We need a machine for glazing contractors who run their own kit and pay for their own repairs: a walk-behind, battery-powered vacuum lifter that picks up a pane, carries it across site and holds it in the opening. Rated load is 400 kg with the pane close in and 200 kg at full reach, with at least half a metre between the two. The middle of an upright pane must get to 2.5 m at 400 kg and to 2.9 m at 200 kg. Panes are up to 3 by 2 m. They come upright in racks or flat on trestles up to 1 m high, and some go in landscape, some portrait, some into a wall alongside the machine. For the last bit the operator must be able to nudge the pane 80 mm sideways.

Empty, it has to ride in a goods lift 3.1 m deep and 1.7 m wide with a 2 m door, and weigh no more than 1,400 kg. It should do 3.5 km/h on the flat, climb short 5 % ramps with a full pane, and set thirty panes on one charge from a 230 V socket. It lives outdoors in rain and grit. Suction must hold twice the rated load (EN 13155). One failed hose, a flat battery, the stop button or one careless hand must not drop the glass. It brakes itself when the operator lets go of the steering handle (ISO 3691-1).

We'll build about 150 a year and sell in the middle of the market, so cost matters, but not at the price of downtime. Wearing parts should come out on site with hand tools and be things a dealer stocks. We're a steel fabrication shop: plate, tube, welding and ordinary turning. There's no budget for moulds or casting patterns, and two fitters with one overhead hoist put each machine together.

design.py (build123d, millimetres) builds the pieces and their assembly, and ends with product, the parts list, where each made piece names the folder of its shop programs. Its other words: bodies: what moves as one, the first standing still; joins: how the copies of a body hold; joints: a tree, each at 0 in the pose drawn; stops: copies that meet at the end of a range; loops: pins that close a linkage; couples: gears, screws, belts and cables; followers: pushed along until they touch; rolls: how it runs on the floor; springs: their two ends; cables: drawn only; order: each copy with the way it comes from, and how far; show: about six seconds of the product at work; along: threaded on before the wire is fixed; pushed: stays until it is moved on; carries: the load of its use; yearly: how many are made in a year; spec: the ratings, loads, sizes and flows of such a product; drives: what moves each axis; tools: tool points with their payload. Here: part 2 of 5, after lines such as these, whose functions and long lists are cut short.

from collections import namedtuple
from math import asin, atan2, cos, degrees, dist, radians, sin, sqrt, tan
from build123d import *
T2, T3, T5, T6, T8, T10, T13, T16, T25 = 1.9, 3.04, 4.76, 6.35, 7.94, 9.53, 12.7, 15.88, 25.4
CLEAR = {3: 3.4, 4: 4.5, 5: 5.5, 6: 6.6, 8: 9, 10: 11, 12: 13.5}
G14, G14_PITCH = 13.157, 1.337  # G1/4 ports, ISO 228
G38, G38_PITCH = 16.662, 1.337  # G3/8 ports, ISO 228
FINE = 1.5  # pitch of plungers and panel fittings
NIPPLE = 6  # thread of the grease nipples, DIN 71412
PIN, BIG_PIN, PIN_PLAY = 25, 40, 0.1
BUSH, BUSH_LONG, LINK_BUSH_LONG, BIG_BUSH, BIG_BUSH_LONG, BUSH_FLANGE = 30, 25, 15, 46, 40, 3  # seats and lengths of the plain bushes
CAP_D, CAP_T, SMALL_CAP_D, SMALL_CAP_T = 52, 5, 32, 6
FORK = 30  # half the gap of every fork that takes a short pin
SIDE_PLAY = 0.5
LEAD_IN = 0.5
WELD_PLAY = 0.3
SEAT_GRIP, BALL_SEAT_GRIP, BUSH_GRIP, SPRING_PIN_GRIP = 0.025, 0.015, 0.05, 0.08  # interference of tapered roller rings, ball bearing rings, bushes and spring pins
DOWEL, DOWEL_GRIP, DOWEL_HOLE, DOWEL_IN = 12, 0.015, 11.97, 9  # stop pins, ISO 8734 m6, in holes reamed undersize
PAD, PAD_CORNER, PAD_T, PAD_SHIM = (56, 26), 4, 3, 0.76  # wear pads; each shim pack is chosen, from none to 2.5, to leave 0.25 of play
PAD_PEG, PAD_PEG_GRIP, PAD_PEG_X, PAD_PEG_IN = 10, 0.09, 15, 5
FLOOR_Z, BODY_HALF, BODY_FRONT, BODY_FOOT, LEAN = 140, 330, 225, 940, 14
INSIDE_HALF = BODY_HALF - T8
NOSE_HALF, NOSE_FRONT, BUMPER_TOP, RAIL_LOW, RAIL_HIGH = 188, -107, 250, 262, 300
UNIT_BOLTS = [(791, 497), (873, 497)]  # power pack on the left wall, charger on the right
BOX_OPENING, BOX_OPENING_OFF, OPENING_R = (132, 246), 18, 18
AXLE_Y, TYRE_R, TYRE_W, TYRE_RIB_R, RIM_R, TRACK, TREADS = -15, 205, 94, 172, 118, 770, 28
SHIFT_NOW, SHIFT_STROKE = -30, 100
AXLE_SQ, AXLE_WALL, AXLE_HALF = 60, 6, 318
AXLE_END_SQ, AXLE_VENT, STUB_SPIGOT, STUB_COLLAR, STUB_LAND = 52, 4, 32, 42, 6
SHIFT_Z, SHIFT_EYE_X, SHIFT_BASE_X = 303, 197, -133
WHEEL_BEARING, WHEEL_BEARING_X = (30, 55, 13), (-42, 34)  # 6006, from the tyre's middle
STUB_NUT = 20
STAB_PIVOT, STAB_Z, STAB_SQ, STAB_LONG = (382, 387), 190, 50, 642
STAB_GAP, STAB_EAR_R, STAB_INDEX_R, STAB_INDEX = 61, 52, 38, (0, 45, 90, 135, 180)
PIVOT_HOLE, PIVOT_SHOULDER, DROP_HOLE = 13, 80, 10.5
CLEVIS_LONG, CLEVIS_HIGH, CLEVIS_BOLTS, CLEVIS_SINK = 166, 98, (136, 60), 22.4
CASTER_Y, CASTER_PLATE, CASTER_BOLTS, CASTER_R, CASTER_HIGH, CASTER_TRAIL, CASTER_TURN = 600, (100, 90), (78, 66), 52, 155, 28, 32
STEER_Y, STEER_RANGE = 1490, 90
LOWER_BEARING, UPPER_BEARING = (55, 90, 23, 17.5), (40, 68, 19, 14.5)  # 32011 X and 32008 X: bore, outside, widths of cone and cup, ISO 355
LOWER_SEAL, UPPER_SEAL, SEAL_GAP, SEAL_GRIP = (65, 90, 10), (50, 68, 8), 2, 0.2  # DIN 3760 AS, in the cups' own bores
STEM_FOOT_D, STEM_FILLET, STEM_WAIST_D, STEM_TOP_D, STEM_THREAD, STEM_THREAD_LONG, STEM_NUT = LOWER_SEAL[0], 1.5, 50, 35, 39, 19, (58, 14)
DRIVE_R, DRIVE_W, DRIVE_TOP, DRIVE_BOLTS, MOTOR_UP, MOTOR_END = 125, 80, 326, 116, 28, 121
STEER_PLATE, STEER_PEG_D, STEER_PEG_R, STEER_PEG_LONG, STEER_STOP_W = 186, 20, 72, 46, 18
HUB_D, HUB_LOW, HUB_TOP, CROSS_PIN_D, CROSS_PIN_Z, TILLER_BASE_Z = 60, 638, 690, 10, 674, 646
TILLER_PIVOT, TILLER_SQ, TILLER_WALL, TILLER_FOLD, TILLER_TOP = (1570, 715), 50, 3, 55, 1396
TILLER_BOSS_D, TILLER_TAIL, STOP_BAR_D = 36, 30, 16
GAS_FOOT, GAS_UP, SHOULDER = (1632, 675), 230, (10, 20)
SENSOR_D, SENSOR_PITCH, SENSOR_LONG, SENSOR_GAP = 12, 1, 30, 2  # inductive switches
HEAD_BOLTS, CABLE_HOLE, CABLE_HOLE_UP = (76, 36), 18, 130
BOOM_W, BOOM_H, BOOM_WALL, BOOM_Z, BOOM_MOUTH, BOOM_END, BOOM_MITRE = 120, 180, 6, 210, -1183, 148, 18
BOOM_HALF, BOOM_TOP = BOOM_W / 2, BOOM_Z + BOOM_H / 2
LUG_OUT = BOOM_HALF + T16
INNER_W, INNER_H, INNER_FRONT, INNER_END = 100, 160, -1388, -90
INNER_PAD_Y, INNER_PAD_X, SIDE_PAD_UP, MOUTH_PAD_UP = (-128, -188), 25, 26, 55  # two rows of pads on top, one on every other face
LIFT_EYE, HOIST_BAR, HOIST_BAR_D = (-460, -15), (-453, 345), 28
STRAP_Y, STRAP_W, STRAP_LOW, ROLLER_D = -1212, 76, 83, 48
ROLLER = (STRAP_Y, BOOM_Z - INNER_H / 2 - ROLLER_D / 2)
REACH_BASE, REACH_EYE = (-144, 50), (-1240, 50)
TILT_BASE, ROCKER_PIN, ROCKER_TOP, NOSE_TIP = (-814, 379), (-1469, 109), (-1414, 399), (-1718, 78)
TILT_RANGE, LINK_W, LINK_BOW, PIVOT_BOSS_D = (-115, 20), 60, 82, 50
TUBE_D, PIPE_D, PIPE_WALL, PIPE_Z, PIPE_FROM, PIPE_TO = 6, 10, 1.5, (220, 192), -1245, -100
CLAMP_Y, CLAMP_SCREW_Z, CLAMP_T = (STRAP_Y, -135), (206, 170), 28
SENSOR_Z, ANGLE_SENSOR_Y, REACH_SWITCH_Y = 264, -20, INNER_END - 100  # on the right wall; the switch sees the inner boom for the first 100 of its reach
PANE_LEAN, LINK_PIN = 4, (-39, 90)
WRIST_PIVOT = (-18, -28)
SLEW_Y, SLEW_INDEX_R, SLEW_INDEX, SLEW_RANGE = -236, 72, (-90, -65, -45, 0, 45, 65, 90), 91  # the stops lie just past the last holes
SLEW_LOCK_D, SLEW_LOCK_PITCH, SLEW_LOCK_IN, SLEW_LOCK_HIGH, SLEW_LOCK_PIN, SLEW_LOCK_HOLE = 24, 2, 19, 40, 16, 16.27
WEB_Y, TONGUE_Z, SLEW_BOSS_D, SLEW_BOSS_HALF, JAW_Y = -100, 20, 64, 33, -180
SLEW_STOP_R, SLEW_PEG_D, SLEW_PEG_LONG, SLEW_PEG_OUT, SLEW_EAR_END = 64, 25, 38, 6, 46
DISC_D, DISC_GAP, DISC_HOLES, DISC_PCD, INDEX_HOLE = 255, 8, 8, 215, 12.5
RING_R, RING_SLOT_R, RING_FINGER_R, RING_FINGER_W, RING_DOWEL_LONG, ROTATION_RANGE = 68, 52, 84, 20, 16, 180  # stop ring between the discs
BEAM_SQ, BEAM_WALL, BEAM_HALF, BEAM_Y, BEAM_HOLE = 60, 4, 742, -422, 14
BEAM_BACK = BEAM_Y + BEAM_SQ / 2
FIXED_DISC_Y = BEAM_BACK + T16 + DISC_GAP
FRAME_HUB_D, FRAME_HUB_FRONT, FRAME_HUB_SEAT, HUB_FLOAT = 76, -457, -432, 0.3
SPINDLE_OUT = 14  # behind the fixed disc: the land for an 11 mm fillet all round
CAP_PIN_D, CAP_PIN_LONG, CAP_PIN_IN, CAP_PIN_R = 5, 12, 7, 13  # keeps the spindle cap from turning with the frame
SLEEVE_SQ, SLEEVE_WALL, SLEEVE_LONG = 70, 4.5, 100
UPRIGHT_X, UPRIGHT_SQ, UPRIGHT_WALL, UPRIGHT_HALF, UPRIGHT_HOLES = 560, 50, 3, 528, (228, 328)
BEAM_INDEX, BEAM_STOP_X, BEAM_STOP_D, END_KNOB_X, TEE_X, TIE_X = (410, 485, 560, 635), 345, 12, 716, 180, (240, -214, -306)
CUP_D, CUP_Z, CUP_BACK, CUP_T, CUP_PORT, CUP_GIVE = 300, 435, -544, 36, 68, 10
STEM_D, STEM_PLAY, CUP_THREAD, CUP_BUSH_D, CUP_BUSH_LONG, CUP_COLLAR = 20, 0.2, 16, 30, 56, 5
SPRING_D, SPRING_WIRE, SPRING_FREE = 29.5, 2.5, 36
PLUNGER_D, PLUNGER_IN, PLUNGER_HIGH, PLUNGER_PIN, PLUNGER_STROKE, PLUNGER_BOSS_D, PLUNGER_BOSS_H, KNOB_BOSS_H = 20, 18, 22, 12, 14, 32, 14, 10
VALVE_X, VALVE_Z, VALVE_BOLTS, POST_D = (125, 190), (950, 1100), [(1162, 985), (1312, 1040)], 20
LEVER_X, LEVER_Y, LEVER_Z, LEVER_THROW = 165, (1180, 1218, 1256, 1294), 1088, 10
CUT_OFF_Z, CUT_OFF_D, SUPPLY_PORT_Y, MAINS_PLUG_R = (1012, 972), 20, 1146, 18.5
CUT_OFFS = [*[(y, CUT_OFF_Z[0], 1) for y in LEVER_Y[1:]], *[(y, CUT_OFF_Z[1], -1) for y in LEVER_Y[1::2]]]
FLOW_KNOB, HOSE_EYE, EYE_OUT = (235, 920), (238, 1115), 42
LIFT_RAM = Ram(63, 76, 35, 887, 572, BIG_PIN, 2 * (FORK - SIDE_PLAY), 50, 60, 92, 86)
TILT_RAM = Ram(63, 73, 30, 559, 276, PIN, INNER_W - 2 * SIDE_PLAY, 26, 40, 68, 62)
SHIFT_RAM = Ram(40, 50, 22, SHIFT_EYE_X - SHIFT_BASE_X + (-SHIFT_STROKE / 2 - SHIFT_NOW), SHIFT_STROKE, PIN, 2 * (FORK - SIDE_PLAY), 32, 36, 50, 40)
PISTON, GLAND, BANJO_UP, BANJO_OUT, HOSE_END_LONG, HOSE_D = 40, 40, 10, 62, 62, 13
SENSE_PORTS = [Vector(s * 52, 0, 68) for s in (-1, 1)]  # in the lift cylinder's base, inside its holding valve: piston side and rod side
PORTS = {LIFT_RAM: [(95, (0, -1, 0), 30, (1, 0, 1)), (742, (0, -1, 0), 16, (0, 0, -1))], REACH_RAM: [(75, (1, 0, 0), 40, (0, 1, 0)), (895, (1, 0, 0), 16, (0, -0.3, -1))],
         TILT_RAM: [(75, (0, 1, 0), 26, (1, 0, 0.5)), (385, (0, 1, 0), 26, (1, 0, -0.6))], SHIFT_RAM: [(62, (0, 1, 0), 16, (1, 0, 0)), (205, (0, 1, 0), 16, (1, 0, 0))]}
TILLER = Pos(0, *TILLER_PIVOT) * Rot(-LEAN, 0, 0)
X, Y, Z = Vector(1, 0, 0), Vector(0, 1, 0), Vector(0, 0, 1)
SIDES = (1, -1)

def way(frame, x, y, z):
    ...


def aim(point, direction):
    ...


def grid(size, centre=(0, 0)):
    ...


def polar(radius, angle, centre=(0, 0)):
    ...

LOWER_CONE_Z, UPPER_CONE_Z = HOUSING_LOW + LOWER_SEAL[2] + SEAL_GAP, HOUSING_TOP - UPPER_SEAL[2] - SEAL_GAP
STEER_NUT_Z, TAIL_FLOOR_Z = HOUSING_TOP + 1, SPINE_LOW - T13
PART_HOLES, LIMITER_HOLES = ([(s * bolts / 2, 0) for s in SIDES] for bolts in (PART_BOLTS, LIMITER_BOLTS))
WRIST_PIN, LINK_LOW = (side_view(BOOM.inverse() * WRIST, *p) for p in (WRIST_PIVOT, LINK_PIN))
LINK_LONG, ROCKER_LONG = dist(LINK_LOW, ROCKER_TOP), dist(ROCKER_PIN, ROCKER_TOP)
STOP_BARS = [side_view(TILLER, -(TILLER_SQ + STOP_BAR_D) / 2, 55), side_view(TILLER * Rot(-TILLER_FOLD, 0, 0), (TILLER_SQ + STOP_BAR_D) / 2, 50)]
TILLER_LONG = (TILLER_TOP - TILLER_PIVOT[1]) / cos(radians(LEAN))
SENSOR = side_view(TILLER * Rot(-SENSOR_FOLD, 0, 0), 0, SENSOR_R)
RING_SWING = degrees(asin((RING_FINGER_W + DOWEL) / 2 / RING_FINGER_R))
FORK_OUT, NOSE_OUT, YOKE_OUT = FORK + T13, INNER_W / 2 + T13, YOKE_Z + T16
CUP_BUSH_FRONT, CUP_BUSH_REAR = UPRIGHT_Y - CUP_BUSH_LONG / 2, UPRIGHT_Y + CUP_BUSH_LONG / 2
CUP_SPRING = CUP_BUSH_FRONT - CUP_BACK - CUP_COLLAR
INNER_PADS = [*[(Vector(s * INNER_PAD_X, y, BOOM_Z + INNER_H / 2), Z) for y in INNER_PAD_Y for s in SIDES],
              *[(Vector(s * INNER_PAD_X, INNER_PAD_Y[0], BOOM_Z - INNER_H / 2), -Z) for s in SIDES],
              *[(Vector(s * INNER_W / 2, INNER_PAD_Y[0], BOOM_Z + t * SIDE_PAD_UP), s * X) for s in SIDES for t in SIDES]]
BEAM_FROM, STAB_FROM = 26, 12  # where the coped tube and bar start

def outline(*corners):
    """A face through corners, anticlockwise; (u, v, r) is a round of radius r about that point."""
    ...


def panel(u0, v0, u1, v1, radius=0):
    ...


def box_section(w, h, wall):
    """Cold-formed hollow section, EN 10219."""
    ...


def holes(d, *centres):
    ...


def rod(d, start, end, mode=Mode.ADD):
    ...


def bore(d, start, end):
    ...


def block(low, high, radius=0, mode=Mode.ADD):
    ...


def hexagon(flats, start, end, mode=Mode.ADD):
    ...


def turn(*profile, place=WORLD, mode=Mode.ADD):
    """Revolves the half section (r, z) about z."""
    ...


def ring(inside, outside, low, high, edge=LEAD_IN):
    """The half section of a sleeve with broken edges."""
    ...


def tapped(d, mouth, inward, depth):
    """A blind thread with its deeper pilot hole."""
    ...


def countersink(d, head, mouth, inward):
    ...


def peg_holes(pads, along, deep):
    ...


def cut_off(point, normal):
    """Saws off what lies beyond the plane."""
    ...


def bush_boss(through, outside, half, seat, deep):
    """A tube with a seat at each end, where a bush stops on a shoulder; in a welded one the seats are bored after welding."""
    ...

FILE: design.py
def make_stub_axle():
    """From the end plate outward. The collar squares it, and it is welded on both faces before the plate goes onto the beam."""
    journal, _, wide = WHEEL_BEARING
    inner, outer = (TRACK / 2 - AXLE_HALF - T10 + x for x in WHEEL_BEARING_X)
    spigot, collar, tail, seat, r, thread = STUB_SPIGOT / 2, STUB_COLLAR / 2, -T10 - STUB_LAND, outer + wide, journal / 2, STUB_NUT / 2
    with BuildPart() as piece:
        turn((0, tail), (spigot - 1, tail), (spigot, tail + 1), (spigot, 0), (collar, 0), (collar, STUB_LAND), (19, STUB_LAND), (19, inner), (r, inner),
             (r, seat - LEAD_IN), (r - LEAD_IN, seat), (thread, seat), (thread, seat + 16.5), (thread - 1.5, seat + 18), (0, seat + 18))
    return piece.part


def make_wheel_spacer():
    """Between the inner rings, so that the nut doesn't load the balls."""
    with BuildPart() as piece:
        turn(*ring(WHEEL_BEARING[0] + 0.3, 38, WHEEL_BEARING_X[0] + WHEEL_BEARING[2], WHEEL_BEARING_X[1]))
    return piece.part


def make_shift_lug():
    x = SHIFT_EYE_X - SHIFT_NOW
    foot = NOSE_HALF + SHIFT_STROKE / 2 + 4
    with BuildPart() as piece:
        with BuildSketch(Plane.XZ):
            add(outline((foot, -18), (foot + 60, -18), (foot + 60, 18), (x, SHIFT_Z - TYRE_R, 26), (foot - 8, 62, -8)))
            holes(PIN, (x, SHIFT_Z - TYRE_R))
        extrude(amount=T13)
    return piece.part


def wear_pad(thick):
    """The pegs are pressed in through the shims; at work the tube that the pad slides on keeps them in their holes."""
    with BuildPart() as piece:
        with BuildSketch():
            RectangleRounded(*PAD, PAD_CORNER)
        extrude(amount=thick)
        for s in SIDES:
            rod(PAD_PEG + PAD_PEG_GRIP, (s * PAD_PEG_X, 0, 0), (s * PAD_PEG_X, 0, -PAD_SHIM - PAD_PEG_IN))
    return piece.part


def make_pad_shim():
    with BuildPart() as piece:
        with BuildSketch():
            RectangleRounded(*PAD, PAD_CORNER)
            holes(PAD_PEG + 0.5, *[(s * PAD_PEG_X, 0) for s in SIDES])
        extrude(amount=PAD_SHIM)
    return piece.part


def make_wear_pad():
    return wear_pad(PAD_T)


def make_mouth_pad():
    return wear_pad(PAD_T + BOOM_WALL)


# ---- Stabilizers, from the pivot
def make_clevis_plate():
    with BuildPart() as piece:
        with BuildSketch(Plane.YZ):
            RectangleRounded(CLEVIS_LONG, CLEVIS_HIGH, 5)
            holes(CLEAR[10], *grid(CLEVIS_BOLTS))
        extrude(amount=T10)
        for spot in grid(CLEVIS_BOLTS):
            countersink(CLEAR[10], CLEVIS_SINK, (T10, *spot), -X)
    return piece.part


def make_clevis_ear():
    back = BODY_HALF + T10 - STAB_PIVOT[0]
    with BuildPart() as piece:
        with BuildSketch():
            with BuildLine():
                Polyline((0, -STAB_EAR_R), (back, -STAB_EAR_R), (back, STAB_EAR_R), (0, STAB_EAR_R))
                ThreePointArc((0, STAB_EAR_R), (STAB_EAR_R, 0), (0, -STAB_EAR_R))
            make_face()
            holes(PIVOT_HOLE, (0, 0))
            holes(DROP_HOLE, *[polar(STAB_INDEX_R, 90 - angle) for angle in STAB_INDEX])
        extrude(amount=T10)
    return piece.part


def make_stabilizer_arm():
    with BuildPart() as piece:
        extrude(Plane.XZ.offset(-STAB_FROM) * panel(-STAB_SQ / 2, -STAB_SQ / 2, STAB_SQ / 2, STAB_SQ / 2), STAB_LONG - STAB_FROM, dir=Y)
        Cylinder(STAB_SQ / 2, STAB_SQ, mode=Mode.SUBTRACT)
        bore(DROP_HOLE, (0, STAB_INDEX_R, -STAB_SQ), (0, STAB_INDEX_R, STAB_SQ))
    return piece.part


def make_stabilizer_boss():
    with BuildPart() as piece:
        turn(*ring(PIVOT_HOLE, STAB_SQ, -STAB_GAP / 2 + SIDE_PLAY, STAB_GAP / 2 - SIDE_PLAY))
    return piece.part


def make_caster_plate():
    with BuildPart() as piece:
        with BuildSketch():
            RectangleRounded(2 * (STAB_PIVOT[0] - BODY_HALF), CASTER_PLATE[1], 6)
            holes(8, *grid(CASTER_BOLTS))
        extrude(amount=T8)
    return piece.part


# ---- Steering and tiller
def make_steering_stem():
    """It slides up through the lower seal and both cones, and the nut sets them; the lower seal runs on its foot."""
    foot, lower, waist, upper, stub = STEM_FOOT_D / 2, (LOWER_BEARING[0] - 0.02) / 2, STEM_WAIST_D / 2, (UPPER_BEARING[0] - 0.02) / 2, (STEM_TOP_D - 0.05) / 2
    seat, neck, top = LOWER_CONE_Z + LOWER_BEARING[2], UPPER_CONE_Z - UPPER_BEARING[2] - 4, HUB_TOP - 0.3
    thread, run_out = STEM_THREAD / 2, HUB_LOW - STEM_THREAD_LONG - 1.5 * FINE
    with BuildPart() as piece:
        turn((0, DRIVE_TOP), (foot - 1, DRIVE_TOP), (foot, DRIVE_TOP + 1), (foot, LOWER_CONE_Z - 2), (foot - 1, LOWER_CONE_Z),
             (lower + STEM_FILLET, LOWER_CONE_Z + STEM_FILLET, -STEM_FILLET), (lower, seat), (waist, seat + 8), (waist, neck - 10), (upper, neck), (upper, run_out - 1),
             (thread, run_out), (thread, HUB_LOW - 1), (thread - 1, HUB_LOW), (stub, HUB_LOW), (stub, top - 1), (stub - 1, top), (0, top))
        bore(CROSS_PIN_D, (-HUB_D, 0, CROSS_PIN_Z), (HUB_D, 0, CROSS_PIN_Z))
    return piece.part


def make_seal_sleeve():
    """Between the upper cone and the nut; the upper seal runs on it."""
    with BuildPart() as piece:
        turn(*ring(UPPER_BEARING[0] + 0.05, UPPER_SEAL[0], UPPER_CONE_Z, STEER_NUT_Z))
    return piece.part


def make_steering_plate():
    with BuildPart() as piece:
        with BuildSketch():
            RectangleRounded(STEER_PLATE, STEER_PLATE, 14)
            holes(STEM_FOOT_D + WELD_PLAY, (0, 0))
            holes(CLEAR[10], *grid((DRIVE_BOLTS, DRIVE_BOLTS)))
            holes(STEER_PEG_D + WELD_PLAY, (0, STEER_PEG_R))
        extrude(amount=T16)
    return piece.part


def make_steering_peg():
    with BuildPart() as piece:
        rod(STEER_PEG_D, (0, 0, 0), (0, 0, STEER_PEG_LONG))
    return piece.part


def make_tiller_hub():
    with BuildPart() as piece:
        turn(*ring(STEM_TOP_D, HUB_D, HUB_LOW, HUB_TOP))
        bore(CROSS_PIN_D, (-HUB_D, 0, CROSS_PIN_Z), (HUB_D, 0, CROSS_PIN_Z))
    return piece.part


def make_tiller_base():
    end = STOP_BARS[1][0] + 20 - STEER_Y
    with BuildPart() as piece:
        with BuildSketch():
            add(outline((0, 0, FORK_OUT + 6), (FORK_OUT, end - 6, 6), (-FORK_OUT, end - 6, 6)))
            holes(HUB_D + WELD_PLAY, (0, 0))
        extrude(amount=T13)
    return piece.part


def make_tiller_cheek():
    low = TILLER_BASE_Z + T13
    with BuildPart() as piece:
        with BuildSketch(Plane.YZ):
            add(outline((STOP_BARS[0][0] - 18, low), (STOP_BARS[1][0] + 18, low), (*STOP_BARS[1], 18), (*SENSOR, 14), (*STOP_BARS[0], 18)))
            holes(PIN, TILLER_PIVOT)
            holes(SENSOR_D, SENSOR)
            holes(8, GAS_FOOT)
        extrude(amount=T13)
    return piece.part


def make_stop_bar():
    with BuildPart() as piece:
        Cylinder(STOP_BAR_D / 2, 2 * FORK)
    return piece.part


def make_tiller_arm():
    with BuildPart() as piece:
        extrude(Plane.XY.offset(-TILLER_TAIL) * box_section(TILLER_SQ, TILLER_SQ, TILLER_WALL), TILLER_LONG + 2 * TILLER_TAIL)
        cut_off((0, 0, TILLER_LONG), way(TILLER.inverse(), 0, 0, 1))
        bore(TILLER_BOSS_D, (-TILLER_SQ, 0, 0), (TILLER_SQ, 0, 0))
        bore(CABLE_HOLE, (0, 0, CABLE_HOLE_UP), (0, -TILLER_SQ, CABLE_HOLE_UP))  # the control cable leaves here
    return piece.part


def make_tiller_boss():
    return bush_boss(PIN + 2, TILLER_BOSS_D - 0.1, FORK - SIDE_PLAY, BUSH, BUSH_LONG)


def make_spring_post():
    with BuildPart() as piece:
        rod(POST_D, (0, 0, 0), (0, 0, FORK_OUT - TILLER_SQ / 2))
        bore(8, (0, 0, 0), (0, 0, FORK_OUT))
    return piece.part


def make_head_flange():
    with BuildPart() as piece:
        with BuildSketch():
            RectangleRounded(HEAD_BOLTS[0] + 22, 64, 8)
            holes(CLEAR[6], *grid(HEAD_BOLTS))
            holes(24, (0, 0))
        extrude(amount=T6)
    return piece.part


# ---- Outer boom
def make_outer_boom():
    with BuildPart() as piece:
        extrude(Pos(0, BOOM_MOUTH, BOOM_Z) * (Plane.XZ * box_section(BOOM_W, BOOM_H, BOOM_WALL)), BOOM_END - BOOM_MOUTH + BOOM_H, dir=Y)
        cut_off((0, BOOM_END, BOOM_Z), (0, *polar(1, BOOM_MITRE)))
        for d, y in ((SENSOR_D, REACH_SWITCH_Y), *[(4, ANGLE_SENSOR_Y + x) for x, _ in PART_HOLES]):
            bore(d, (0, y, SENSOR_Z), (-BOOM_W, y, SENSOR_Z))  # for the load limiter's sensors
    return piece.part


def make_boom_end():
    with BuildPart() as piece:
        with BuildSketch():
            RectangleRounded(BOOM_W - 4, BOOM_H + 4, 10)
            holes(12, (0, -BOOM_H / 2 + 22))  # vent
        extrude(amount=T5)
    return piece.part


def make_heel_cheek():
    with BuildPart() as piece:
        with BuildSketch(Plane.YZ):
            add(outline((-176, -18, 10), (-42, -62, 48), (22, -12, 102), (140, 208, 10), (104, 234, 8), (-164, 234, 8)))
            holes(BIG_PIN, (0, 0))
            holes(PIN, REACH_BASE)
            holes(6, *[(CLAMP_Y[1], z) for z in CLAMP_SCREW_Z])
        extrude(amount=T16)
    return piece.part


def make_lift_lug():
    with BuildPart() as piece:
        with BuildSketch(Plane.YZ):
            add(outline((*LIFT_EYE, 38), (-402, 296, 20), (*HOIST_BAR, 38), (-574, 284, 14), (-590, 128, 14)))
            holes(BIG_PIN, LIFT_EYE)
            with Locations((-486, BOOM_Z)):
                RectangleRounded(104, 76, 20, mode=Mode.SUBTRACT)  # slot weld
        extrude(amount=T16)
    return piece.part


def make_hoist_bar():
    with BuildPart() as piece:
        Cylinder(HOIST_BAR_D / 2, BOOM_W)
    return piece.part


def make_lug_saddle():
    with BuildPart() as piece:
        extrude(panel(-BOOM_HALF, -580, BOOM_HALF, -395), T8)
    return piece.part


def make_mouth_strap():
    half = STRAP_W / 2
    with BuildPart() as piece:
        with BuildSketch(Plane.YZ):
            add(outline((-half + 14, STRAP_LOW + 14, 14), (half - 14, STRAP_LOW + 14, 14), (half, BOOM_TOP), (-half, BOOM_TOP)))
            holes(PIN, (0, ROLLER[1]))
            holes(6, *[(0, z) for z in CLAMP_SCREW_Z])
        extrude(amount=T16)
        peg_holes([(Vector(0, 0, BOOM_Z + t * MOUTH_PAD_UP), -X) for t in SIDES], Y, PAD_PEG_IN + 2)
    return piece.part


def make_mouth_bridge():
    with BuildPart() as piece:
        extrude(panel(-LUG_OUT, -STRAP_W / 2, LUG_OUT, STRAP_W / 2 + 12), T10)
    return piece.part


def make_roller():
    return bush_boss(PIN + 2, ROLLER_D, BOOM_HALF - SIDE_PLAY, BUSH, BUSH_LONG)


def make_pipe():
    with BuildPart() as piece:
        with BuildSketch():
            Circle(PIPE_D / 2)
            Circle(PIPE_D / 2 - PIPE_WALL, mode=Mode.SUBTRACT)
        extrude(amount=PIPE_TO - PIPE_FROM)
    return piece.part


# ---- Inner boom and tilt linkage
def make_inner_boom():
    with BuildPart() as piece:
        extrude(Pos(0, INNER_END, BOOM_Z) * (Plane.XZ * box_section(INNER_W, INNER_H, BOOM_WALL)), INNER_END - INNER_FRONT + INNER_H, dir=-Y)
        cut_off((0, INNER_FRONT, BOOM_Z), (0, *polar(1, 180 - BOOM_MITRE)))
        peg_holes(INNER_PADS, Y, BOOM_WALL)
    return piece.part


def make_inner_boom_end():
    """Keeps the tube square under its pads."""
    with BuildPart() as piece:
        with BuildSketch(Plane.XZ):
            RectangleRounded(INNER_W - BOOM_WALL, INNER_H - BOOM_WALL, 1.5 * BOOM_WALL)
            holes(20, (0, 0))
        extrude(amount=T6)
    return piece.part


def make_nose_plate():
    with BuildPart() as piece:
        with BuildSketch(Plane.YZ):
            add(outline((*NOSE_TIP, 54), (*WRIST_PIN, 34), (*REACH_EYE, 28), (-1276, 92, -12), (-1268, 318, -20), (-734, 348, 10), (-734, 401, 10), (-1262, 381, 30)))
            holes(PIN, WRIST_PIN, ROCKER_PIN, REACH_EYE, TILT_BASE)
        extrude(amount=T13)
    return piece.part


def make_rocker():
    with BuildPart() as piece:
        with BuildSketch():
            add(outline((0, 0, 38), (0, ROCKER_LONG, 30)))
            holes(PIVOT_BOSS_D + WELD_PLAY, (0, 0))
            holes(PIN, (0, ROCKER_LONG))
        extrude(amount=T13)
    return piece.part


def make_pivot_boss():
    return bush_boss(PIN + 2, PIVOT_BOSS_D, INNER_W / 2 - SIDE_PLAY, BUSH, BUSH_LONG)


def make_tilt_link():
    with BuildPart() as piece:
        with BuildSketch():
            with BuildLine(mode=Mode.PRIVATE):
                bow = ThreePointArc((0, 0), (-LINK_BOW, LINK_LONG / 2), (0, LINK_LONG))
            SlotArc(bow, LINK_W)
            holes(BUSH, (0, 0), (0, LINK_LONG))
        extrude(amount=T16)
    return piece.part


# ---- Wrist, slew yoke and spindle
def make_wrist_plate():
    with BuildPart() as piece:
        with BuildSketch(Plane.YZ):
            add(outline((*WRIST_PIVOT, 46), (*LINK_PIN, 30), (-117, 86, 8), (-125, TONGUE_Z), (JAW_Y, TONGUE_Z), (JAW_Y, -66), (-158, -93), (-24, -73, 20)))
            holes(PIVOT_BOSS_D + WELD_PLAY, WRIST_PIVOT)
            holes(PIN, LINK_PIN)
        extrude(amount=T13)
    return piece.part


def make_wrist_web():
    with BuildPart() as piece:
        extrude(Plane.XZ * panel(-FORK, -88, FORK, 88), T13)
    return piece.part


def make_index_tongue():
    with BuildPart() as piece:
        with BuildSketch():
            Circle(SLEW_INDEX_R + 18)
            add(panel(-FORK, 0, FORK, WEB_Y - T13 - SLEW_Y))
            holes(SLEW_BOSS_D + WELD_PLAY, (0, 0))
            holes(SLEW_LOCK_HOLE, *[polar(SLEW_INDEX_R, 90 + angle) for angle in SLEW_INDEX])
        extrude(amount=T13)
    return piece.part


def make_lower_tongue():
    ear, face = SLEW_STOP_R + SLEW_PEG_D / 2, SLEW_PEG_D / 2 - SLEW_STOP_R * cos(radians(SLEW_RANGE))
    with BuildPart() as piece:
        with BuildSketch():
            Circle(50)
            add(panel(-ear, face, ear, SLEW_EAR_END, 4))  # ears that stop the slew
            add(panel(-FORK, 0, FORK, WEB_Y - T13 - SLEW_Y))
            holes(SLEW_BOSS_D + WELD_PLAY, (0, 0))
        extrude(amount=T13)
    return piece.part


def make_slew_boss():
    with BuildPart() as piece:
        turn(*ring(BIG_BUSH, SLEW_BOSS_D, -SLEW_BOSS_HALF, SLEW_BOSS_HALF))
    return piece.part


def make_yoke_top():
    front = FIXED_DISC_Y + T16 - SLEW_Y
    with BuildPart() as piece:
        with BuildSketch():
            add(outline((-62, front), (62, front), (0, 0, 46), (0, SLEW_INDEX_R, 26), (0, 0, 46)))
            holes(BIG_PIN, (0, 0))
            holes(SLEW_LOCK_D, (0, SLEW_INDEX_R))
        extrude(amount=T16)
    return piece.part


def make_yoke_bottom():
    front = FIXED_DISC_Y + T16 - SLEW_Y
    with BuildPart() as piece:
        with BuildSketch():
            add(outline((-62, front), (62, front), (0, 0, 42)))
            holes(BIG_PIN, (0, 0))
            holes(SLEW_PEG_D + WELD_PLAY, (0, -SLEW_STOP_R))
        extrude(amount=T16)
    return piece.part


def make_slew_peg():
    """Goes right through the yoke's bottom, and is welded under it."""
    with BuildPart() as piece:
        rod(SLEW_PEG_D, (0, 0, 0), (0, 0, SLEW_PEG_LONG))
    return piece.part


def make_fixed_disc():
    with BuildPart() as piece:
        with BuildSketch(Plane.XZ):
            Circle(DISC_D / 2)
            holes(BIG_PIN + WELD_PLAY, (0, 0))
            holes(PLUNGER_D, (0, -DISC_PCD / 2))
        extrude(amount=T16)
        bore(DOWEL_HOLE, (0, -T16, RING_SLOT_R), (0, DOWEL_IN + 1 - T16, RING_SLOT_R))
    return piece.part


def make_stop_ring():
    """The frame's dowel takes the finger along until the slot ends, so the frame makes one whole turn and no more."""
    end = RING_SWING - degrees(0.2 / RING_SLOT_R)
    with BuildPart() as piece:
        with BuildSketch(Plane.XZ):
            Circle(RING_R)
            add(panel(-RING_FINGER_W / 2, -RING_FINGER_R - 10, RING_FINGER_W / 2, 0, 3))
            holes(60.4, (0, 0))
            with BuildLine(mode=Mode.PRIVATE):
                slot = CenterArc((0, 0), RING_SLOT_R, 90 - end, 2 * end)
            SlotArc(slot, DOWEL + 0.6, mode=Mode.SUBTRACT)
        extrude(amount=T6 / 2, both=True)
    return piece.part

def make_spindle():
    """From the front face of the fixed disc forward. The stop ring runs on its collar, so it is welded behind the disc only, before the yoke's plates."""
    tail, collar, end, r = -T16 - SPINDLE_OUT, DISC_GAP - BUSH_FLANGE, FIXED_DISC_Y - FRAME_HUB_SEAT + BUSH_FLANGE + HUB_FLOAT, (BIG_PIN - PIN_PLAY) / 2
    with BuildPart() as piece:
        turn((0, tail), (BIG_PIN / 2 - 1, tail), (BIG_PIN / 2, tail + 1), (BIG_PIN / 2, 0), (30, 0), (30, collar), (r, collar), (r, end - 1), (r - 1, end), (0, end))
        tapped(10, (0, 0, end), -Z, 22)
        bore(CAP_PIN_D, (CAP_PIN_R, 0, end), (CAP_PIN_R, 0, end - CAP_PIN_IN))
    return piece.part


def make_spindle_cap():
    with BuildPart() as piece:
        turn((5.5, 0), (28, 0), (28, 9), (27, 10), (11.3, 10), (5.5, 4.2))
        bore(CAP_PIN_D + 0.5, (CAP_PIN_R, 0, 0), (CAP_PIN_R, 0, CAP_PIN_LONG - CAP_PIN_IN + 1))
    return piece.part


# ---- Cup frame
def make_index_disc():
    with BuildPart() as piece:
        with BuildSketch(Plane.XZ):
            Circle(DISC_D / 2)
            holes(FRAME_HUB_D + WELD_PLAY, (0, 0))
            with PolarLocations(DISC_PCD / 2, DISC_HOLES):
                Circle(INDEX_HOLE / 2, mode=Mode.SUBTRACT)
        extrude(amount=T16)
        bore(DOWEL_HOLE, (0, 0, RING_FINGER_R), (0, -DOWEL_IN - 1, RING_FINGER_R))
    return piece.part


def make_frame_hub():
    """From the rear face of the index disc forward."""
    long, seat, r, out = BEAM_BACK + T16 - FRAME_HUB_FRONT, BEAM_BACK + T16 - FRAME_HUB_SEAT, BIG_BUSH / 2, FRAME_HUB_D / 2
    with BuildPart() as piece:
        turn((r + LEAD_IN, 0), (out - LEAD_IN, 0), (out, LEAD_IN), (out, long - LEAD_IN), (out - LEAD_IN, long), (out - 4, long), (out - 4, seat),
             (r + LEAD_IN, seat), (r, seat - LEAD_IN), (r, LEAD_IN))
    return piece.part


def make_beam_half():
    with BuildPart() as piece:
        extrude(Plane.YZ.offset(BEAM_FROM) * box_section(BEAM_SQ, BEAM_SQ, BEAM_WALL), BEAM_HALF - BEAM_FROM, dir=X)
        bore(FRAME_HUB_D, (0, -BEAM_SQ, 0), (0, BEAM_SQ, 0))
        for x in BEAM_INDEX:
            bore(BEAM_HOLE, (x, 0, 0), (x, 0, BEAM_SQ))
        bore(CLEAR[10], (END_KNOB_X, 0, 0), (END_KNOB_X, 0, BEAM_SQ))  # the end knob stops the sleeve, and clamps an extension arm when one is put in
        bore(4, (TEE_X, 0, -BEAM_SQ), (TEE_X, 0, BEAM_SQ))
    return piece.part


def make_beam_stop():
    with BuildPart() as piece:
        rod(BEAM_STOP_D, (0, 0, 0), (0, 0, 8))
    return piece.part


def make_sleeve():
    with BuildPart() as piece:
        extrude(Plane.YZ * box_section(SLEEVE_SQ, SLEEVE_SQ, SLEEVE_WALL), SLEEVE_LONG / 2, both=True)
        bore(PLUNGER_D + 1, (0, 0, 0), (0, 0, SLEEVE_SQ))
        bore(CLEAR[10], (0, 0, 0), (0, 0, -SLEEVE_SQ))
    return piece.part


def make_upright():
    with BuildPart() as piece:
        extrude(box_section(UPRIGHT_SQ, UPRIGHT_SQ, UPRIGHT_WALL), UPRIGHT_HALF, both=True)
        for s in SIDES:
            bore(CUP_BUSH_D, (0, -UPRIGHT_SQ, s * CUP_Z), (0, UPRIGHT_SQ, s * CUP_Z))
            for z in UPRIGHT_HOLES:
                bore(INDEX_HOLE, (-UPRIGHT_SQ, 0, s * z), (UPRIGHT_SQ, 0, s * z))
    return piece.part


def make_plunger_boss():
    with BuildPart() as piece:
        rod(PLUNGER_BOSS_D, (0, 0, 0), (0, 0, PLUNGER_BOSS_H))
        bore(PLUNGER_D, (0, 0, 0), (0, 0, PLUNGER_BOSS_H))
    return piece.part


def make_knob_boss():
    with BuildPart() as piece:
        rod(POST_D, (0, 0, 0), (0, 0, KNOB_BOSS_H))
        bore(10, (0, 0, 0), (0, 0, KNOB_BOSS_H))
    return piece.part


def make_cup_bush():
    with BuildPart() as piece:
        turn(*ring(STEM_D, CUP_BUSH_D - 0.1, -CUP_BUSH_LONG / 2, CUP_BUSH_LONG / 2))
    return piece.part


def make_cup_stem():
    """From the cup's back rearward; the step behind the collar ends the cup's travel."""
    end, step, r = CUP_BUSH_REAR - CUP_BACK, CUP_COLLAR + CUP_SPRING - CUP_GIVE, (STEM_D - STEM_PLAY) / 2
    with BuildPart() as piece:
        turn((0, -19), (CUP_THREAD / 2 - 1.2, -19), (CUP_THREAD / 2, -17.8), (CUP_THREAD / 2, 0), (17, 0),
             (17, CUP_COLLAR), (11.5, CUP_COLLAR), (11.5, step), (r, step), (r, end - 1), (r - 1, end), (0, end))
        tapped(8, (0, 0, end), -Z, 17)
    return piece.part


def make_cup_spring():
    with BuildPart() as piece:
        rod(SPRING_D, (0, 0, 0), (0, 0, CUP_SPRING))
        bore(SPRING_D - 2 * SPRING_WIRE, (0, 0, 0), (0, 0, CUP_SPRING))
    return piece.part


# ---- Pins, caps and spacers
def pin(d, half, screw):
    with BuildPart() as piece:
        turn(*ring(0, d - PIN_PLAY, -half, half, 1))
        for s in SIDES:
            tapped(screw, (0, 0, s * half), -s * Z, 18)
    return piece.part


def make_heel_pin():
    return pin(BIG_PIN, LUG_OUT, 10)


def make_foot_pin():
    return pin(BIG_PIN, FORK + T16, 10)


def make_cheek_pin():
    return pin(PIN, LUG_OUT, 10)


def make_nose_pin():
    return pin(PIN, NOSE_OUT, 10)


def make_short_pin():
    return pin(PIN, FORK_OUT, 8)


def make_roller_pin():
    return pin(PIN, LUG_OUT, 8)


def make_slew_pin():
    return pin(BIG_PIN, YOKE_OUT, 10)


def make_pin_cap():
    with BuildPart() as piece:
        turn((CLEAR[10] / 2, 0), (CAP_D / 2, 0), (CAP_D / 2, CAP_T - 1), (CAP_D / 2 - 1, CAP_T), (CLEAR[10] / 2, CAP_T))
    return piece.part


def make_small_cap():
    r = SMALL_CAP_D / 2
    with BuildPart() as piece:
        turn((CLEAR[8] / 2, 0), (r, 0), (r, SMALL_CAP_T - 1), (r - 1, SMALL_CAP_T), (8.96, SMALL_CAP_T), (CLEAR[8] / 2, SMALL_CAP_T - 4.46))
    return piece.part


def make_lift_spacer():
    with BuildPart() as piece:
        turn(*ring(BIG_PIN + 0.3, 58, 0, BOOM_HALF - LIFT_RAM.rod_eye / 2 - SIDE_PLAY))
    return piece.part


def make_link_spacer():
    with BuildPart() as piece:
        turn(*ring(PIN + 0.3, 42, -TILT_RAM.rod_eye / 2, TILT_RAM.rod_eye / 2))
    return piece.part


def make_shift_spacer():
    with BuildPart() as piece:
        turn(*ring(PIN + 0.3, 42, 0, FORK - SHIFT_RAM.rod_eye / 2 - SIDE_PLAY))
    return piece.part


# ---- Bought: fasteners, bushes and bearings
def cap_screw(d, long):
    head, key = {3: (5.5, 2.5), 4: (7, 3), 6: (10, 5), 8: (13, 6), 10: (16, 8), 12: (18, 10)}[d]
    with BuildPart() as piece:
        turn((0, -long), (0.4 * d, -long), (d / 2, 0.1 * d - long), (d / 2, 0), (head / 2, 0), (head / 2, 0.9 * d), (head / 2 - 0.1 * d, d), (0, d))
        hexagon(key, (0, 0, d), (0, 0, 0.45 * d), Mode.SUBTRACT)
    return piece.part


def button_screw(d, long):
    head, key, high = {5: 9.5, 8: 14}[d], 0.6 * d, 0.55 * d
    with BuildPart() as piece:
        turn((0, -long), (0.4 * d, -long), (d / 2, 0.1 * d - long), (d / 2, 0), (head / 2, 0), (head / 2, 0.15 * high), (0.38 * head, 0.68 * high), (0.22 * head, high), (0, high))
        hexagon(key, (0, 0, high), (0, 0, 0.3 * high), Mode.SUBTRACT)
    return piece.part


def sunk_screw(d, long):
    with BuildPart() as piece:
        turn((0, -long), (0.4 * d, -long), (d / 2, 0.1 * d - long), (d / 2, -0.62 * d), (1.12 * d, 0), (0, 0))
        hexagon(0.6 * d, (0, 0, 0), (0, 0, -0.4 * d), Mode.SUBTRACT)
    return piece.part


def shoulder_screw():
    d, long = SHOULDER
    with BuildPart() as piece:
        turn((0, -13), (4, -13), (4, 0), (d / 2, 0), (d / 2, long), (8, long), (8, long + 7), (0, long + 7))
        hexagon(5, (0, 0, long + 7), (0, 0, long + 3), Mode.SUBTRACT)
    return piece.part


def pivot_bolt():
    r = (PIVOT_HOLE - 0.05) / 2
    with BuildPart() as piece:
        turn((0, -PIVOT_SHOULDER - 16), (4, -PIVOT_SHOULDER - 16), (5, -PIVOT_SHOULDER - 15), (5, -PIVOT_SHOULDER), (r, -PIVOT_SHOULDER), (r, 0), (9, 0), (9, 8), (8, 9), (0, 9))
        hexagon(6, (0, 0, 9), (0, 0, 4), Mode.SUBTRACT)
    return piece.part


def nut(d, flats, high, collar=0):
    with BuildPart() as piece:
        hexagon(flats, (0, 0, 0), (0, 0, high))
        if collar:
            rod(0.92 * flats, (0, 0, high), (0, 0, high + collar))
        bore(d, (0, 0, 0), (0, 0, high + collar))
    return piece.part


def thumb_nut():
    with BuildPart() as piece:
        rod(20, (0, 0, 0), (0, 0, 1.5))
        turn(*ring(0, 36, 1.5, 8))
        with PolarLocations(18.5, 24):
            Cylinder(1.5, 20, mode=Mode.SUBTRACT)
        bore(10, (0, 0, 0), (0, 0, 8))
    return piece.part


def bearing_nut(d, outside, high):
    with BuildPart() as piece:
        turn(*ring(d, outside, 0, high))
        with PolarLocations(outside / 2, 4):
            Box(5, 4, 1.5 * high, mode=Mode.SUBTRACT)  # for a socket with four pegs
    return piece.part


def sleeve(inside, outside, long, flange=0):
    """A washer, shim, spacer, spring pin or bush from z = 0 up; a flange lies under z = 0."""
    with BuildPart() as piece:
        turn(*ring(inside, outside, 0, long, min(0.3, long / 5)))
        if flange:
            rod(flange, (0, 0, -BUSH_FLANGE), (0, 0, 0))
            rod(outside, (0, 0, 0), (0, 0, 1))
            bore(inside, (0, 0, -BUSH_FLANGE), (0, 0, long))
    return piece.part


def bearing_ring(sizes, inner):
    d, outside, wide = sizes
    play = 0 if inner else 0.04
    race, crest = (d + 0.36 * (outside - d)) / 2 + play, (d + 0.76 * (outside - d)) / 2 + play
    flanks = (0.3 * wide - play, 0.7 * wide + play)
    track = [(race, 0), (race, flanks[0]), (crest, flanks[0]), (crest, flanks[1]), (race, flanks[1]), (race, wide)]
    r, edge = (d / 2, 0.5) if inner else (outside / 2, -0.5)
    profile = track + [(r + edge, wide), (r, wide - 0.5), (r, 0.5), (r + edge, 0)]
    with BuildPart() as piece:
        turn(*(profile if inner else profile[::-1]))
    return piece.part


def taper_ring(sizes, cone):
    """The cone is as wide as the bearing and carries rollers and cage; its back is on z = 0, and the cup lifts off it."""
    d, outside, wide, cup = sizes
    r, out, low, high = d / 2, outside / 2, wide - cup, 0.9 * wide
    rib, big, small, nose = (r + share * (out - r) for share in (0.5, 0.85, 0.6, 0.3))
    with BuildPart() as piece:
        if cone:
            turn((r + STEM_FILLET, 0), (rib, 0), (rib, low), (big, low), (small, high), (nose, high), (nose, wide), (r + 0.5, wide), (r, wide - 0.5), (r, STEM_FILLET))
        else:
            turn((big + 0.04, low), (out, low), (out, wide - 0.5), (out - 0.5, wide), (small + 0.04, wide), (small + 0.04, high))
    return piece.part


def shaft_seal(sizes):
    """Its back is on z = 0; rim and lips are drawn as they are sold, into housing and shaft."""
    r, out, wide = (sizes[0] - SEAL_GRIP) / 2, (sizes[1] + SEAL_GRIP) / 2, sizes[2]
    with BuildPart() as piece:
        turn((r, 0), (out, 0), (out, wide - 1), (out - 0.6, wide), (out - 2, wide), (out - 2, 2), (r + 3, 2), (r + 3, wide - 1), (r + 1.2, wide - 1), (r, wide - 2.5), (r + 1.2, 2), (r, 0.8))
    return piece.part


def grease_nipple():
    with BuildPart() as piece:
        turn((0, -5.5), (NIPPLE / 2, -5.5), (NIPPLE / 2, 3), (2.4, 4), (2.4, 6), (3.25, 7.5), (2, 10), (0, 10))
        hexagon(7, (0, 0, 0), (0, 0, 3))
        bore(2, (0, 0, -5.5), (0, 0, 10))
    return piece.part


def drop_pin():
    with BuildPart() as piece:
        turn((0, -90), (3.8, -90), (5, -88), (5, 0), (9, 0), (9, 3), (8, 4), (0, 4))
    return piece.part


def star_knob():
    with BuildPart() as piece:
        rod(10, (0, 0, -KNOB_BOSS_H - (SLEEVE_SQ - BEAM_SQ) / 2), (0, 0, 10))
        rod(21, (0, 0, 10), (0, 0, 22))
        with BuildSketch(Plane.XY.offset(22)) as star:
            Circle(23)
            with PolarLocations(26, 5):
                Circle(9, mode=Mode.SUBTRACT)
            fillet(star.vertices(), 3)
        extrude(amount=11)
    return piece.part


def plunger_body():
    """Screwed in from z = 0 down; its pin's collar runs in the room inside."""
    with BuildPart() as piece:
        rod(PLUNGER_D, (0, 0, -PLUNGER_IN), (0, 0, PLUNGER_HIGH))
        hexagon(30, (0, 0, 0), (0, 0, 8))
        bore(PLUNGER_PIN + 0.1, (0, 0, -PLUNGER_IN), (0, 0, PLUNGER_HIGH))
        bore(15, (0, 0, -8), (0, 0, PLUNGER_STROKE - 4))
    return piece.part


def plunger_pin():
    high = PLUNGER_HIGH
    with BuildPart() as piece:
        turn(*ring(0, PLUNGER_PIN, -PLUNGER_IN - PLUNGER_STROKE, high + 1, 1))
        rod(14.8, (0, 0, -8), (0, 0, -4))
        turn((0, high), (10, high), (10, high + 14), (16, high + 17), (16, high + 24), (13, high + 26), (0, high + 26))
    return piece.part


def slew_plunger():
    """Its nose guides the pin to within 0.7 of the index tongue."""
    with BuildPart() as piece:
        rod(SLEW_LOCK_D, (0, 0, -SLEW_LOCK_IN), (0, 0, 0))
        hexagon(30, (0, 0, 0), (0, 0, 8))
        rod(PLUNGER_D, (0, 0, 8), (0, 0, SLEW_LOCK_HIGH))
        bore(SLEW_LOCK_PIN + 0.1, (0, 0, -SLEW_LOCK_IN), (0, 0, PLUNGER_STROKE))
        bore(PLUNGER_PIN + 0.1, (0, 0, 0), (0, 0, SLEW_LOCK_HIGH))
    return piece.part


def slew_plunger_pin():
    with BuildPart() as piece:
        turn(*ring(0, SLEW_LOCK_PIN, -SLEW_LOCK_IN - PLUNGER_STROKE, 0, 1))
        rod(PLUNGER_PIN, (0, 0, 0), (0, 0, SLEW_LOCK_HIGH))
        block((-9, -9, SLEW_LOCK_HIGH), (9, 46, SLEW_LOCK_HIGH + 10), 6)
    return piece.part


# ---- Bought: hydraulics
def ram_room(ram):
    """Where the piston's room starts and ends, from the base pin."""
    return ram.foot + 15, ram.closed - ram.head - GLAND


def ram_barrel(ram):
    start, end = ram_room(ram)
    top = ram.closed - ram.head
    with BuildPart() as piece:
        rod(ram.outside, (0, 0, ram.foot), (0, 0, top))
        rod(ram.outside + 6, (0, 0, top - 28), (0, 0, top))
        rod(1.6 * ram.pin + 4, (-ram.base_eye / 2, 0, 0), (ram.base_eye / 2, 0, 0))
        rod(0.6 * ram.outside, (0, 0, 0), (0, 0, ram.foot))
        for z, facing, boss, _ in PORTS[ram]:
            mouth = Z * z + Vector(facing) * (ram.outside / 2 + boss)
            rod(28, Z * z, mouth)
            bore(G38, mouth, mouth - Vector(facing) * 12)
            bore(6, mouth, Z * z)
        if ram is LIFT_RAM:
            piston_side, rod_side = SENSE_PORTS
            rod(24, piston_side, rod_side)
            for mouth, s in zip(SENSE_PORTS, SIDES):
                bore(G14, mouth, mouth + X * s * 8)
            bore(4, piston_side, Z * piston_side.Z + X * 2)
            bore(4, Z * piston_side.Z, Z * start)
            bore(4, rod_side, rod_side - X * 20)  # to the holding valve's pilot line
        bore(ram.pin, (-ram.base_eye, 0, 0), (ram.base_eye, 0, 0))
        bore(ram.bore, (0, 0, start), (0, 0, end))
        bore(ram.rod + 0.1, (0, 0, end), (0, 0, top))
    return piece.part


def ram_rod(ram):
    """From the rod's pin; piston and stop tube end the stroke."""
    start, end = (z - ram.closed for z in ram_room(ram))
    with BuildPart() as piece:
        rod(ram.rod, (0, 0, start), (0, 0, -ram.neck))
        rod(ram.bore - 0.1, (0, 0, start), (0, 0, start + PISTON))
        rod(ram.rod + 8, (0, 0, start), (0, 0, end - ram.stroke))
    return piece.part


def ram_eye(ram):
    with BuildPart() as piece:
        rod(1.6 * ram.pin + 4 * (ram.pin == PIN), (-ram.rod_eye / 2, 0, 0), (ram.rod_eye / 2, 0, 0))
        rod(min(ram.rod + 4, ram.rod_eye - 2), (0, 0, -ram.neck), (0, 0, 0))
        if ram.neck > 50:
            rod(ram.rod + 4, (0, 0, -ram.neck), (0, 0, -42))
        bore(ram.pin, (-ram.rod_eye, 0, 0), (ram.rod_eye, 0, 0))
    return piece.part


def banjo():
    with BuildPart() as piece:
        rod(G38, (0, 0, -10), (0, 0, 0))
        turn(*ring(0, 27, 0, 2 * BANJO_UP, 3))
        hexagon(22, (0, 0, 2 * BANJO_UP), (0, 0, 2 * BANJO_UP + 8))
        rod(12, (0, 0, BANJO_UP), (30, 0, BANJO_UP))
        rod(19, (28, 0, BANJO_UP), (BANJO_OUT, 0, BANJO_UP))
        bore(6, (0, 0, -10), (0, 0, BANJO_UP + 4))
        bore(6, (0, 0, BANJO_UP), (BANJO_OUT, 0, BANJO_UP))
    return piece.part


def hose_end():
    """Its nut and cutting ring grip the pipe's last 12 mm."""
    with BuildPart() as piece:
        hexagon(19, (0, 0, -12), (0, 0, 2))
        rod(13, (0, 0, 2), (0, 0, 30))
        hexagon(19, (0, 0, 9), (0, 0, 22))
        rod(19, (0, 0, 28), (0, 0, HOSE_END_LONG))
        bore(PIPE_D, (0, 0, -12), (0, 0, 0))
        bore(7, (0, 0, 0), (0, 0, HOSE_END_LONG))
    return piece.part


def twin_clamp(d):  # two halves that are laid round the pipes
    with BuildPart() as piece:
        block((-CLAMP_T / 2, -15, 152), (CLAMP_T / 2, 15, 238), 2)
        for z in PIPE_Z:
            bore(d, (0, -15, z), (0, 15, z))
        for z in CLAMP_SCREW_Z:
            bore(CLEAR[6], (-CLAMP_T, 0, z), (CLAMP_T, 0, z))
    return piece.part


def clamp_cover():
    with BuildPart() as piece:
        block((-1, -15, 153), (1, 15, 237))
        for z in CLAMP_SCREW_Z:
            bore(CLEAR[6], (-2, 0, z), (2, 0, z))
    return piece.part


def power_pack():
    y, z = sum(p[0] for p in UNIT_BOLTS) / 2, UNIT_BOLTS[0][1]
    with BuildPart() as piece:
        block((200, y - 60, z - 25), (INSIDE_HALF, y + 60, z + 25), 4)
        block((193, y - 82, 172), (319, y + 82, z - 25), 20)  # tank
        turn((0, 0), (57, 0), (57, 150), (48, 170), (0, 170), place=Pos(256, y, z + 25))  # motor
        rod(46, (178, y, 590), (178, y, 660))  # start contactor
        block((178, y - 12, 605), (205, y + 12, 645))
        rod(24, (215, y - 68, z - 25), (215, y - 68, z - 5))  # filler
        for by, bz in UNIT_BOLTS:
            bore(10, (INSIDE_HALF, by, bz), (INSIDE_HALF - 16, by, bz))
        for s in SIDES:
            rod(19, (200, y + s * 30, z), (165, y + s * 30, z))  # pressure and return ports
    return piece.part


def valve_bank():
    (near, far), (low, top) = VALVE_X, VALVE_Z
    slot = 5 / cos(radians(LEVER_THROW)) + (top - LEVER_Z) * tan(radians(LEVER_THROW))
    with BuildPart() as piece:
        block((near, SUPPLY_PORT_Y - 15, low), (far, VALVE_BOLTS[1][0] + 14, top - 36), 5)
        for y in LEVER_Y:
            block((LEVER_X - 20, y - 16, top - 36), (LEVER_X + 20, y + 16, top), 4)
            bore(16.1, (LEVER_X, y - 10.1, LEVER_Z), (LEVER_X, y + 10.1, LEVER_Z))
            block((LEVER_X - slot, y - 5.5, LEVER_Z), (LEVER_X + slot, y + 5.5, top), mode=Mode.SUBTRACT)
        for x, y in VALVE_PORTS:
            rod(19, (x, y, low), (x, y, low - 40))
        for y, z in VALVE_BOLTS:
            bore(CLEAR[8], (near, y, z), (far, y, z))
        for y, z, _ in CUT_OFFS:
            bore(CUT_OFF_D, (far, y, z), (far - 26, y, z))
    return piece.part


def cut_off_valve():
    with BuildPart() as piece:
        rod(CUT_OFF_D, (0, 0, -24), (0, 0, 0))
        hexagon(24, (0, 0, 0), (0, 0, 8))
        rod(34, (0, 0, 8), (0, 0, 50))  # coil
        rod(18, (0, 0, 50), (0, 0, 57))
        block((-9, -30, 18), (9, 0, 40), 2)  # plug
    return piece.part


LEVER_KNEE, LEVER_WAY = Vector(0, 0, 124), Vector(0.7, 0, 0.7).normalized()
VALVE_PORTS = [(x, y) for y in (SUPPLY_PORT_Y, *LEVER_Y) for x in (142, 174)]  # pressure and return; shift, lift, telescope, tilt


def valve_lever():
    with BuildPart() as piece:
        with BuildLine() as path:
            FilletPolyline((0, 0, 0), LEVER_KNEE, LEVER_KNEE + LEVER_WAY * 18, radius=15)
        with BuildSketch():
            Circle(5)
        sweep(path=path.line)
        rod(16, (0, -10, 0), (0, 10, 0))
    return piece.part


def lever_knob():
    with BuildPart() as piece:
        turn((0, 0), (7, 0), (7, 30, 5), (5, 42, 3), (0, 45), place=aim(LEVER_KNEE + LEVER_WAY * 18, LEVER_WAY))
    return piece.part


def edge_guard(size, thick):
    """A rubber channel round an opening in a sheet that lies on z = 0."""
    with BuildPart() as piece:
        for lip, low, high in ((2, -3, 0), (0, 0, thick), (2, thick, thick + 3)):
            with BuildSketch(Plane.XY.offset(low)):
                RectangleRounded(size[0] + lip, size[1] + lip, OPENING_R + lip / 2)
                RectangleRounded(size[0] - 6, size[1] - 6, OPENING_R - 3, mode=Mode.SUBTRACT)
            extrude(amount=high - low)
    return piece.part


def round_grommet(hole, thick):
    r = hole / 2
    with BuildPart() as piece:
        turn((r - 5, -2), (r + 2, -2), (r + 2, 0), (r, 0), (r, thick), (r + 2, thick), (r + 2, thick + 2), (r - 5, thick + 2))
    return piece.part


def clip_eye(d):
    return d / 2 + 11, d / 2 + 2.5


def cable_clip(d):
    """The screw is on the origin; the cables run along x."""
    eye = clip_eye(d)
    with BuildPart() as piece:
        block((-8, -8, 0), (8, eye[0], 2))
        rod(d + 4, (-8, *eye), (8, *eye))
        bore(d, (-8, *eye), (8, *eye))
        bore(CLEAR[6], (0, 0, 0), (0, 0, 2))
    return piece.part


def hose_eye():
    with BuildPart() as piece:
        with Locations((0, 0, EYE_OUT)):
            Torus(16, 4, rotation=(0, 90, 0))
        hexagon(13, (0, 0, 0), (0, 0, 7))
        rod(8, (0, 0, -16), (0, 0, EYE_OUT - 15))
    return piece.part


# ---- Bought: wheels, drive and tiller head
def tyre():
    step = TYRE_R * sin(radians(180 / TREADS))  # half a pitch
    groove = outline((-step - 1, 6), (0, 16), (step + 1, 6), (step + 1, 10.5), (2.5, 19.5), (3.5, 60), (-3.5, 60), (-2.5, 19.5), (-step - 1, 10.5))
    with BuildPart() as cutter:
        extrude(Plane.YZ.offset(TYRE_R - 10) * groove, 14, dir=X)
        extrude(Plane.YZ.offset(TYRE_R - 24) * panel(-4.5, 39, 4.5, 58), 20, dir=X)
    with BuildPart() as piece:
        turn((103, -33), (116, -40), (RIM_R + 4, -40), (158, -10, TYRE_W / 2 - 10), (187, -31, 14), (TYRE_R - 100, 0, 100), (187, 31, 14), (158, 10, TYRE_W / 2 - 10),
             (RIM_R + 4, 40), (116, 40), (103, 33))
        turn(*ring(2 * TYRE_RIB_R - 5, 2 * TYRE_RIB_R + 5, -TYRE_W / 2 - 0.5, TYRE_W / 2 + 0.5, 1.2))  # a rib on each sidewall
        add([Rot(0, 0, n * 180 / TREADS) * Rot(180 * n, 0, 0) * cutter.part for n in range(2 * TREADS)], mode=Mode.SUBTRACT, clean=False)
    return piece.part


def rim():
    seat, wide = (WHEEL_BEARING[1] - BALL_SEAT_GRIP) / 2, WHEEL_BEARING[2]
    inner, outer = WHEEL_BEARING_X
    with BuildPart() as piece:
        turn((seat, -44), (36, -44), (36, 6), (98, 4), (98, -36), (114, -44), (RIM_R + 2, -44), (RIM_R + 2, -40), (116, -40), (103, -33), (103, 33), (116, 40),
             (RIM_R + 2, 40), (RIM_R + 2, 44), (112, 44), (106, 39), (99, 36), (94, 12), (44, 13), (36, 22), (36, 56), (33, 59), (seat, 59),
             (seat, outer), (24, outer), (24, inner + wide), (seat, inner + wide))
        for k in range(5):
            bore(36, (*polar(70, 72 * k), 0), (*polar(70, 72 * k), 20))
            hexagon(13, (*polar(78, 72 * k + 36), 10), (*polar(78, 72 * k + 36), 19))  # bolts of the split rim
    return piece.part


def drive_motor():
    """Flange, gear case and motor; the wheel runs round the case."""
    z, half = DRIVE_R + MOTOR_UP, DRIVE_W / 2
    with BuildPart() as piece:
        block((-75, -75, DRIVE_TOP - 18), (75, 75, DRIVE_TOP), 10)
        extrude(Plane.YZ.offset(half + 2) * outline((0, DRIVE_R, 98), (45, DRIVE_TOP - 18), (-45, DRIVE_TOP - 18)), 24, dir=X)
        rod(190, (-half - 2, 0, DRIVE_R), (half + 2, 0, DRIVE_R))
        rod(200, (-half - 10, 0, DRIVE_R), (-half - 2, 0, DRIVE_R))
        rod(112, (half, 0, z), (MOTOR_END, 0, z))
        rod(76, (half + 2, 0, 254), (half + 32, 0, 254))  # bearing cover
        bore(48, (half + 29, 0, 254), (half + 32, 0, 254))
        block((-half - 40, -28, DRIVE_R + 35), (-half - 8, 28, DRIVE_R + 75), 5)  # terminal box
        for x, y in grid((DRIVE_BOLTS, DRIVE_BOLTS)):
            bore(10, (x, y, DRIVE_TOP), (x, y, DRIVE_TOP - 18))
    return piece.part


def drive_brake():
    with BuildPart() as piece:
        turn(*ring(0, 104, 0, 34, 2))
        rod(64, (0, 0, 34), (0, 0, 36))
        for k in range(6):
            bore(6, (*polar(42, 60 * k), 34), (*polar(42, 60 * k), 30))
    return piece.part
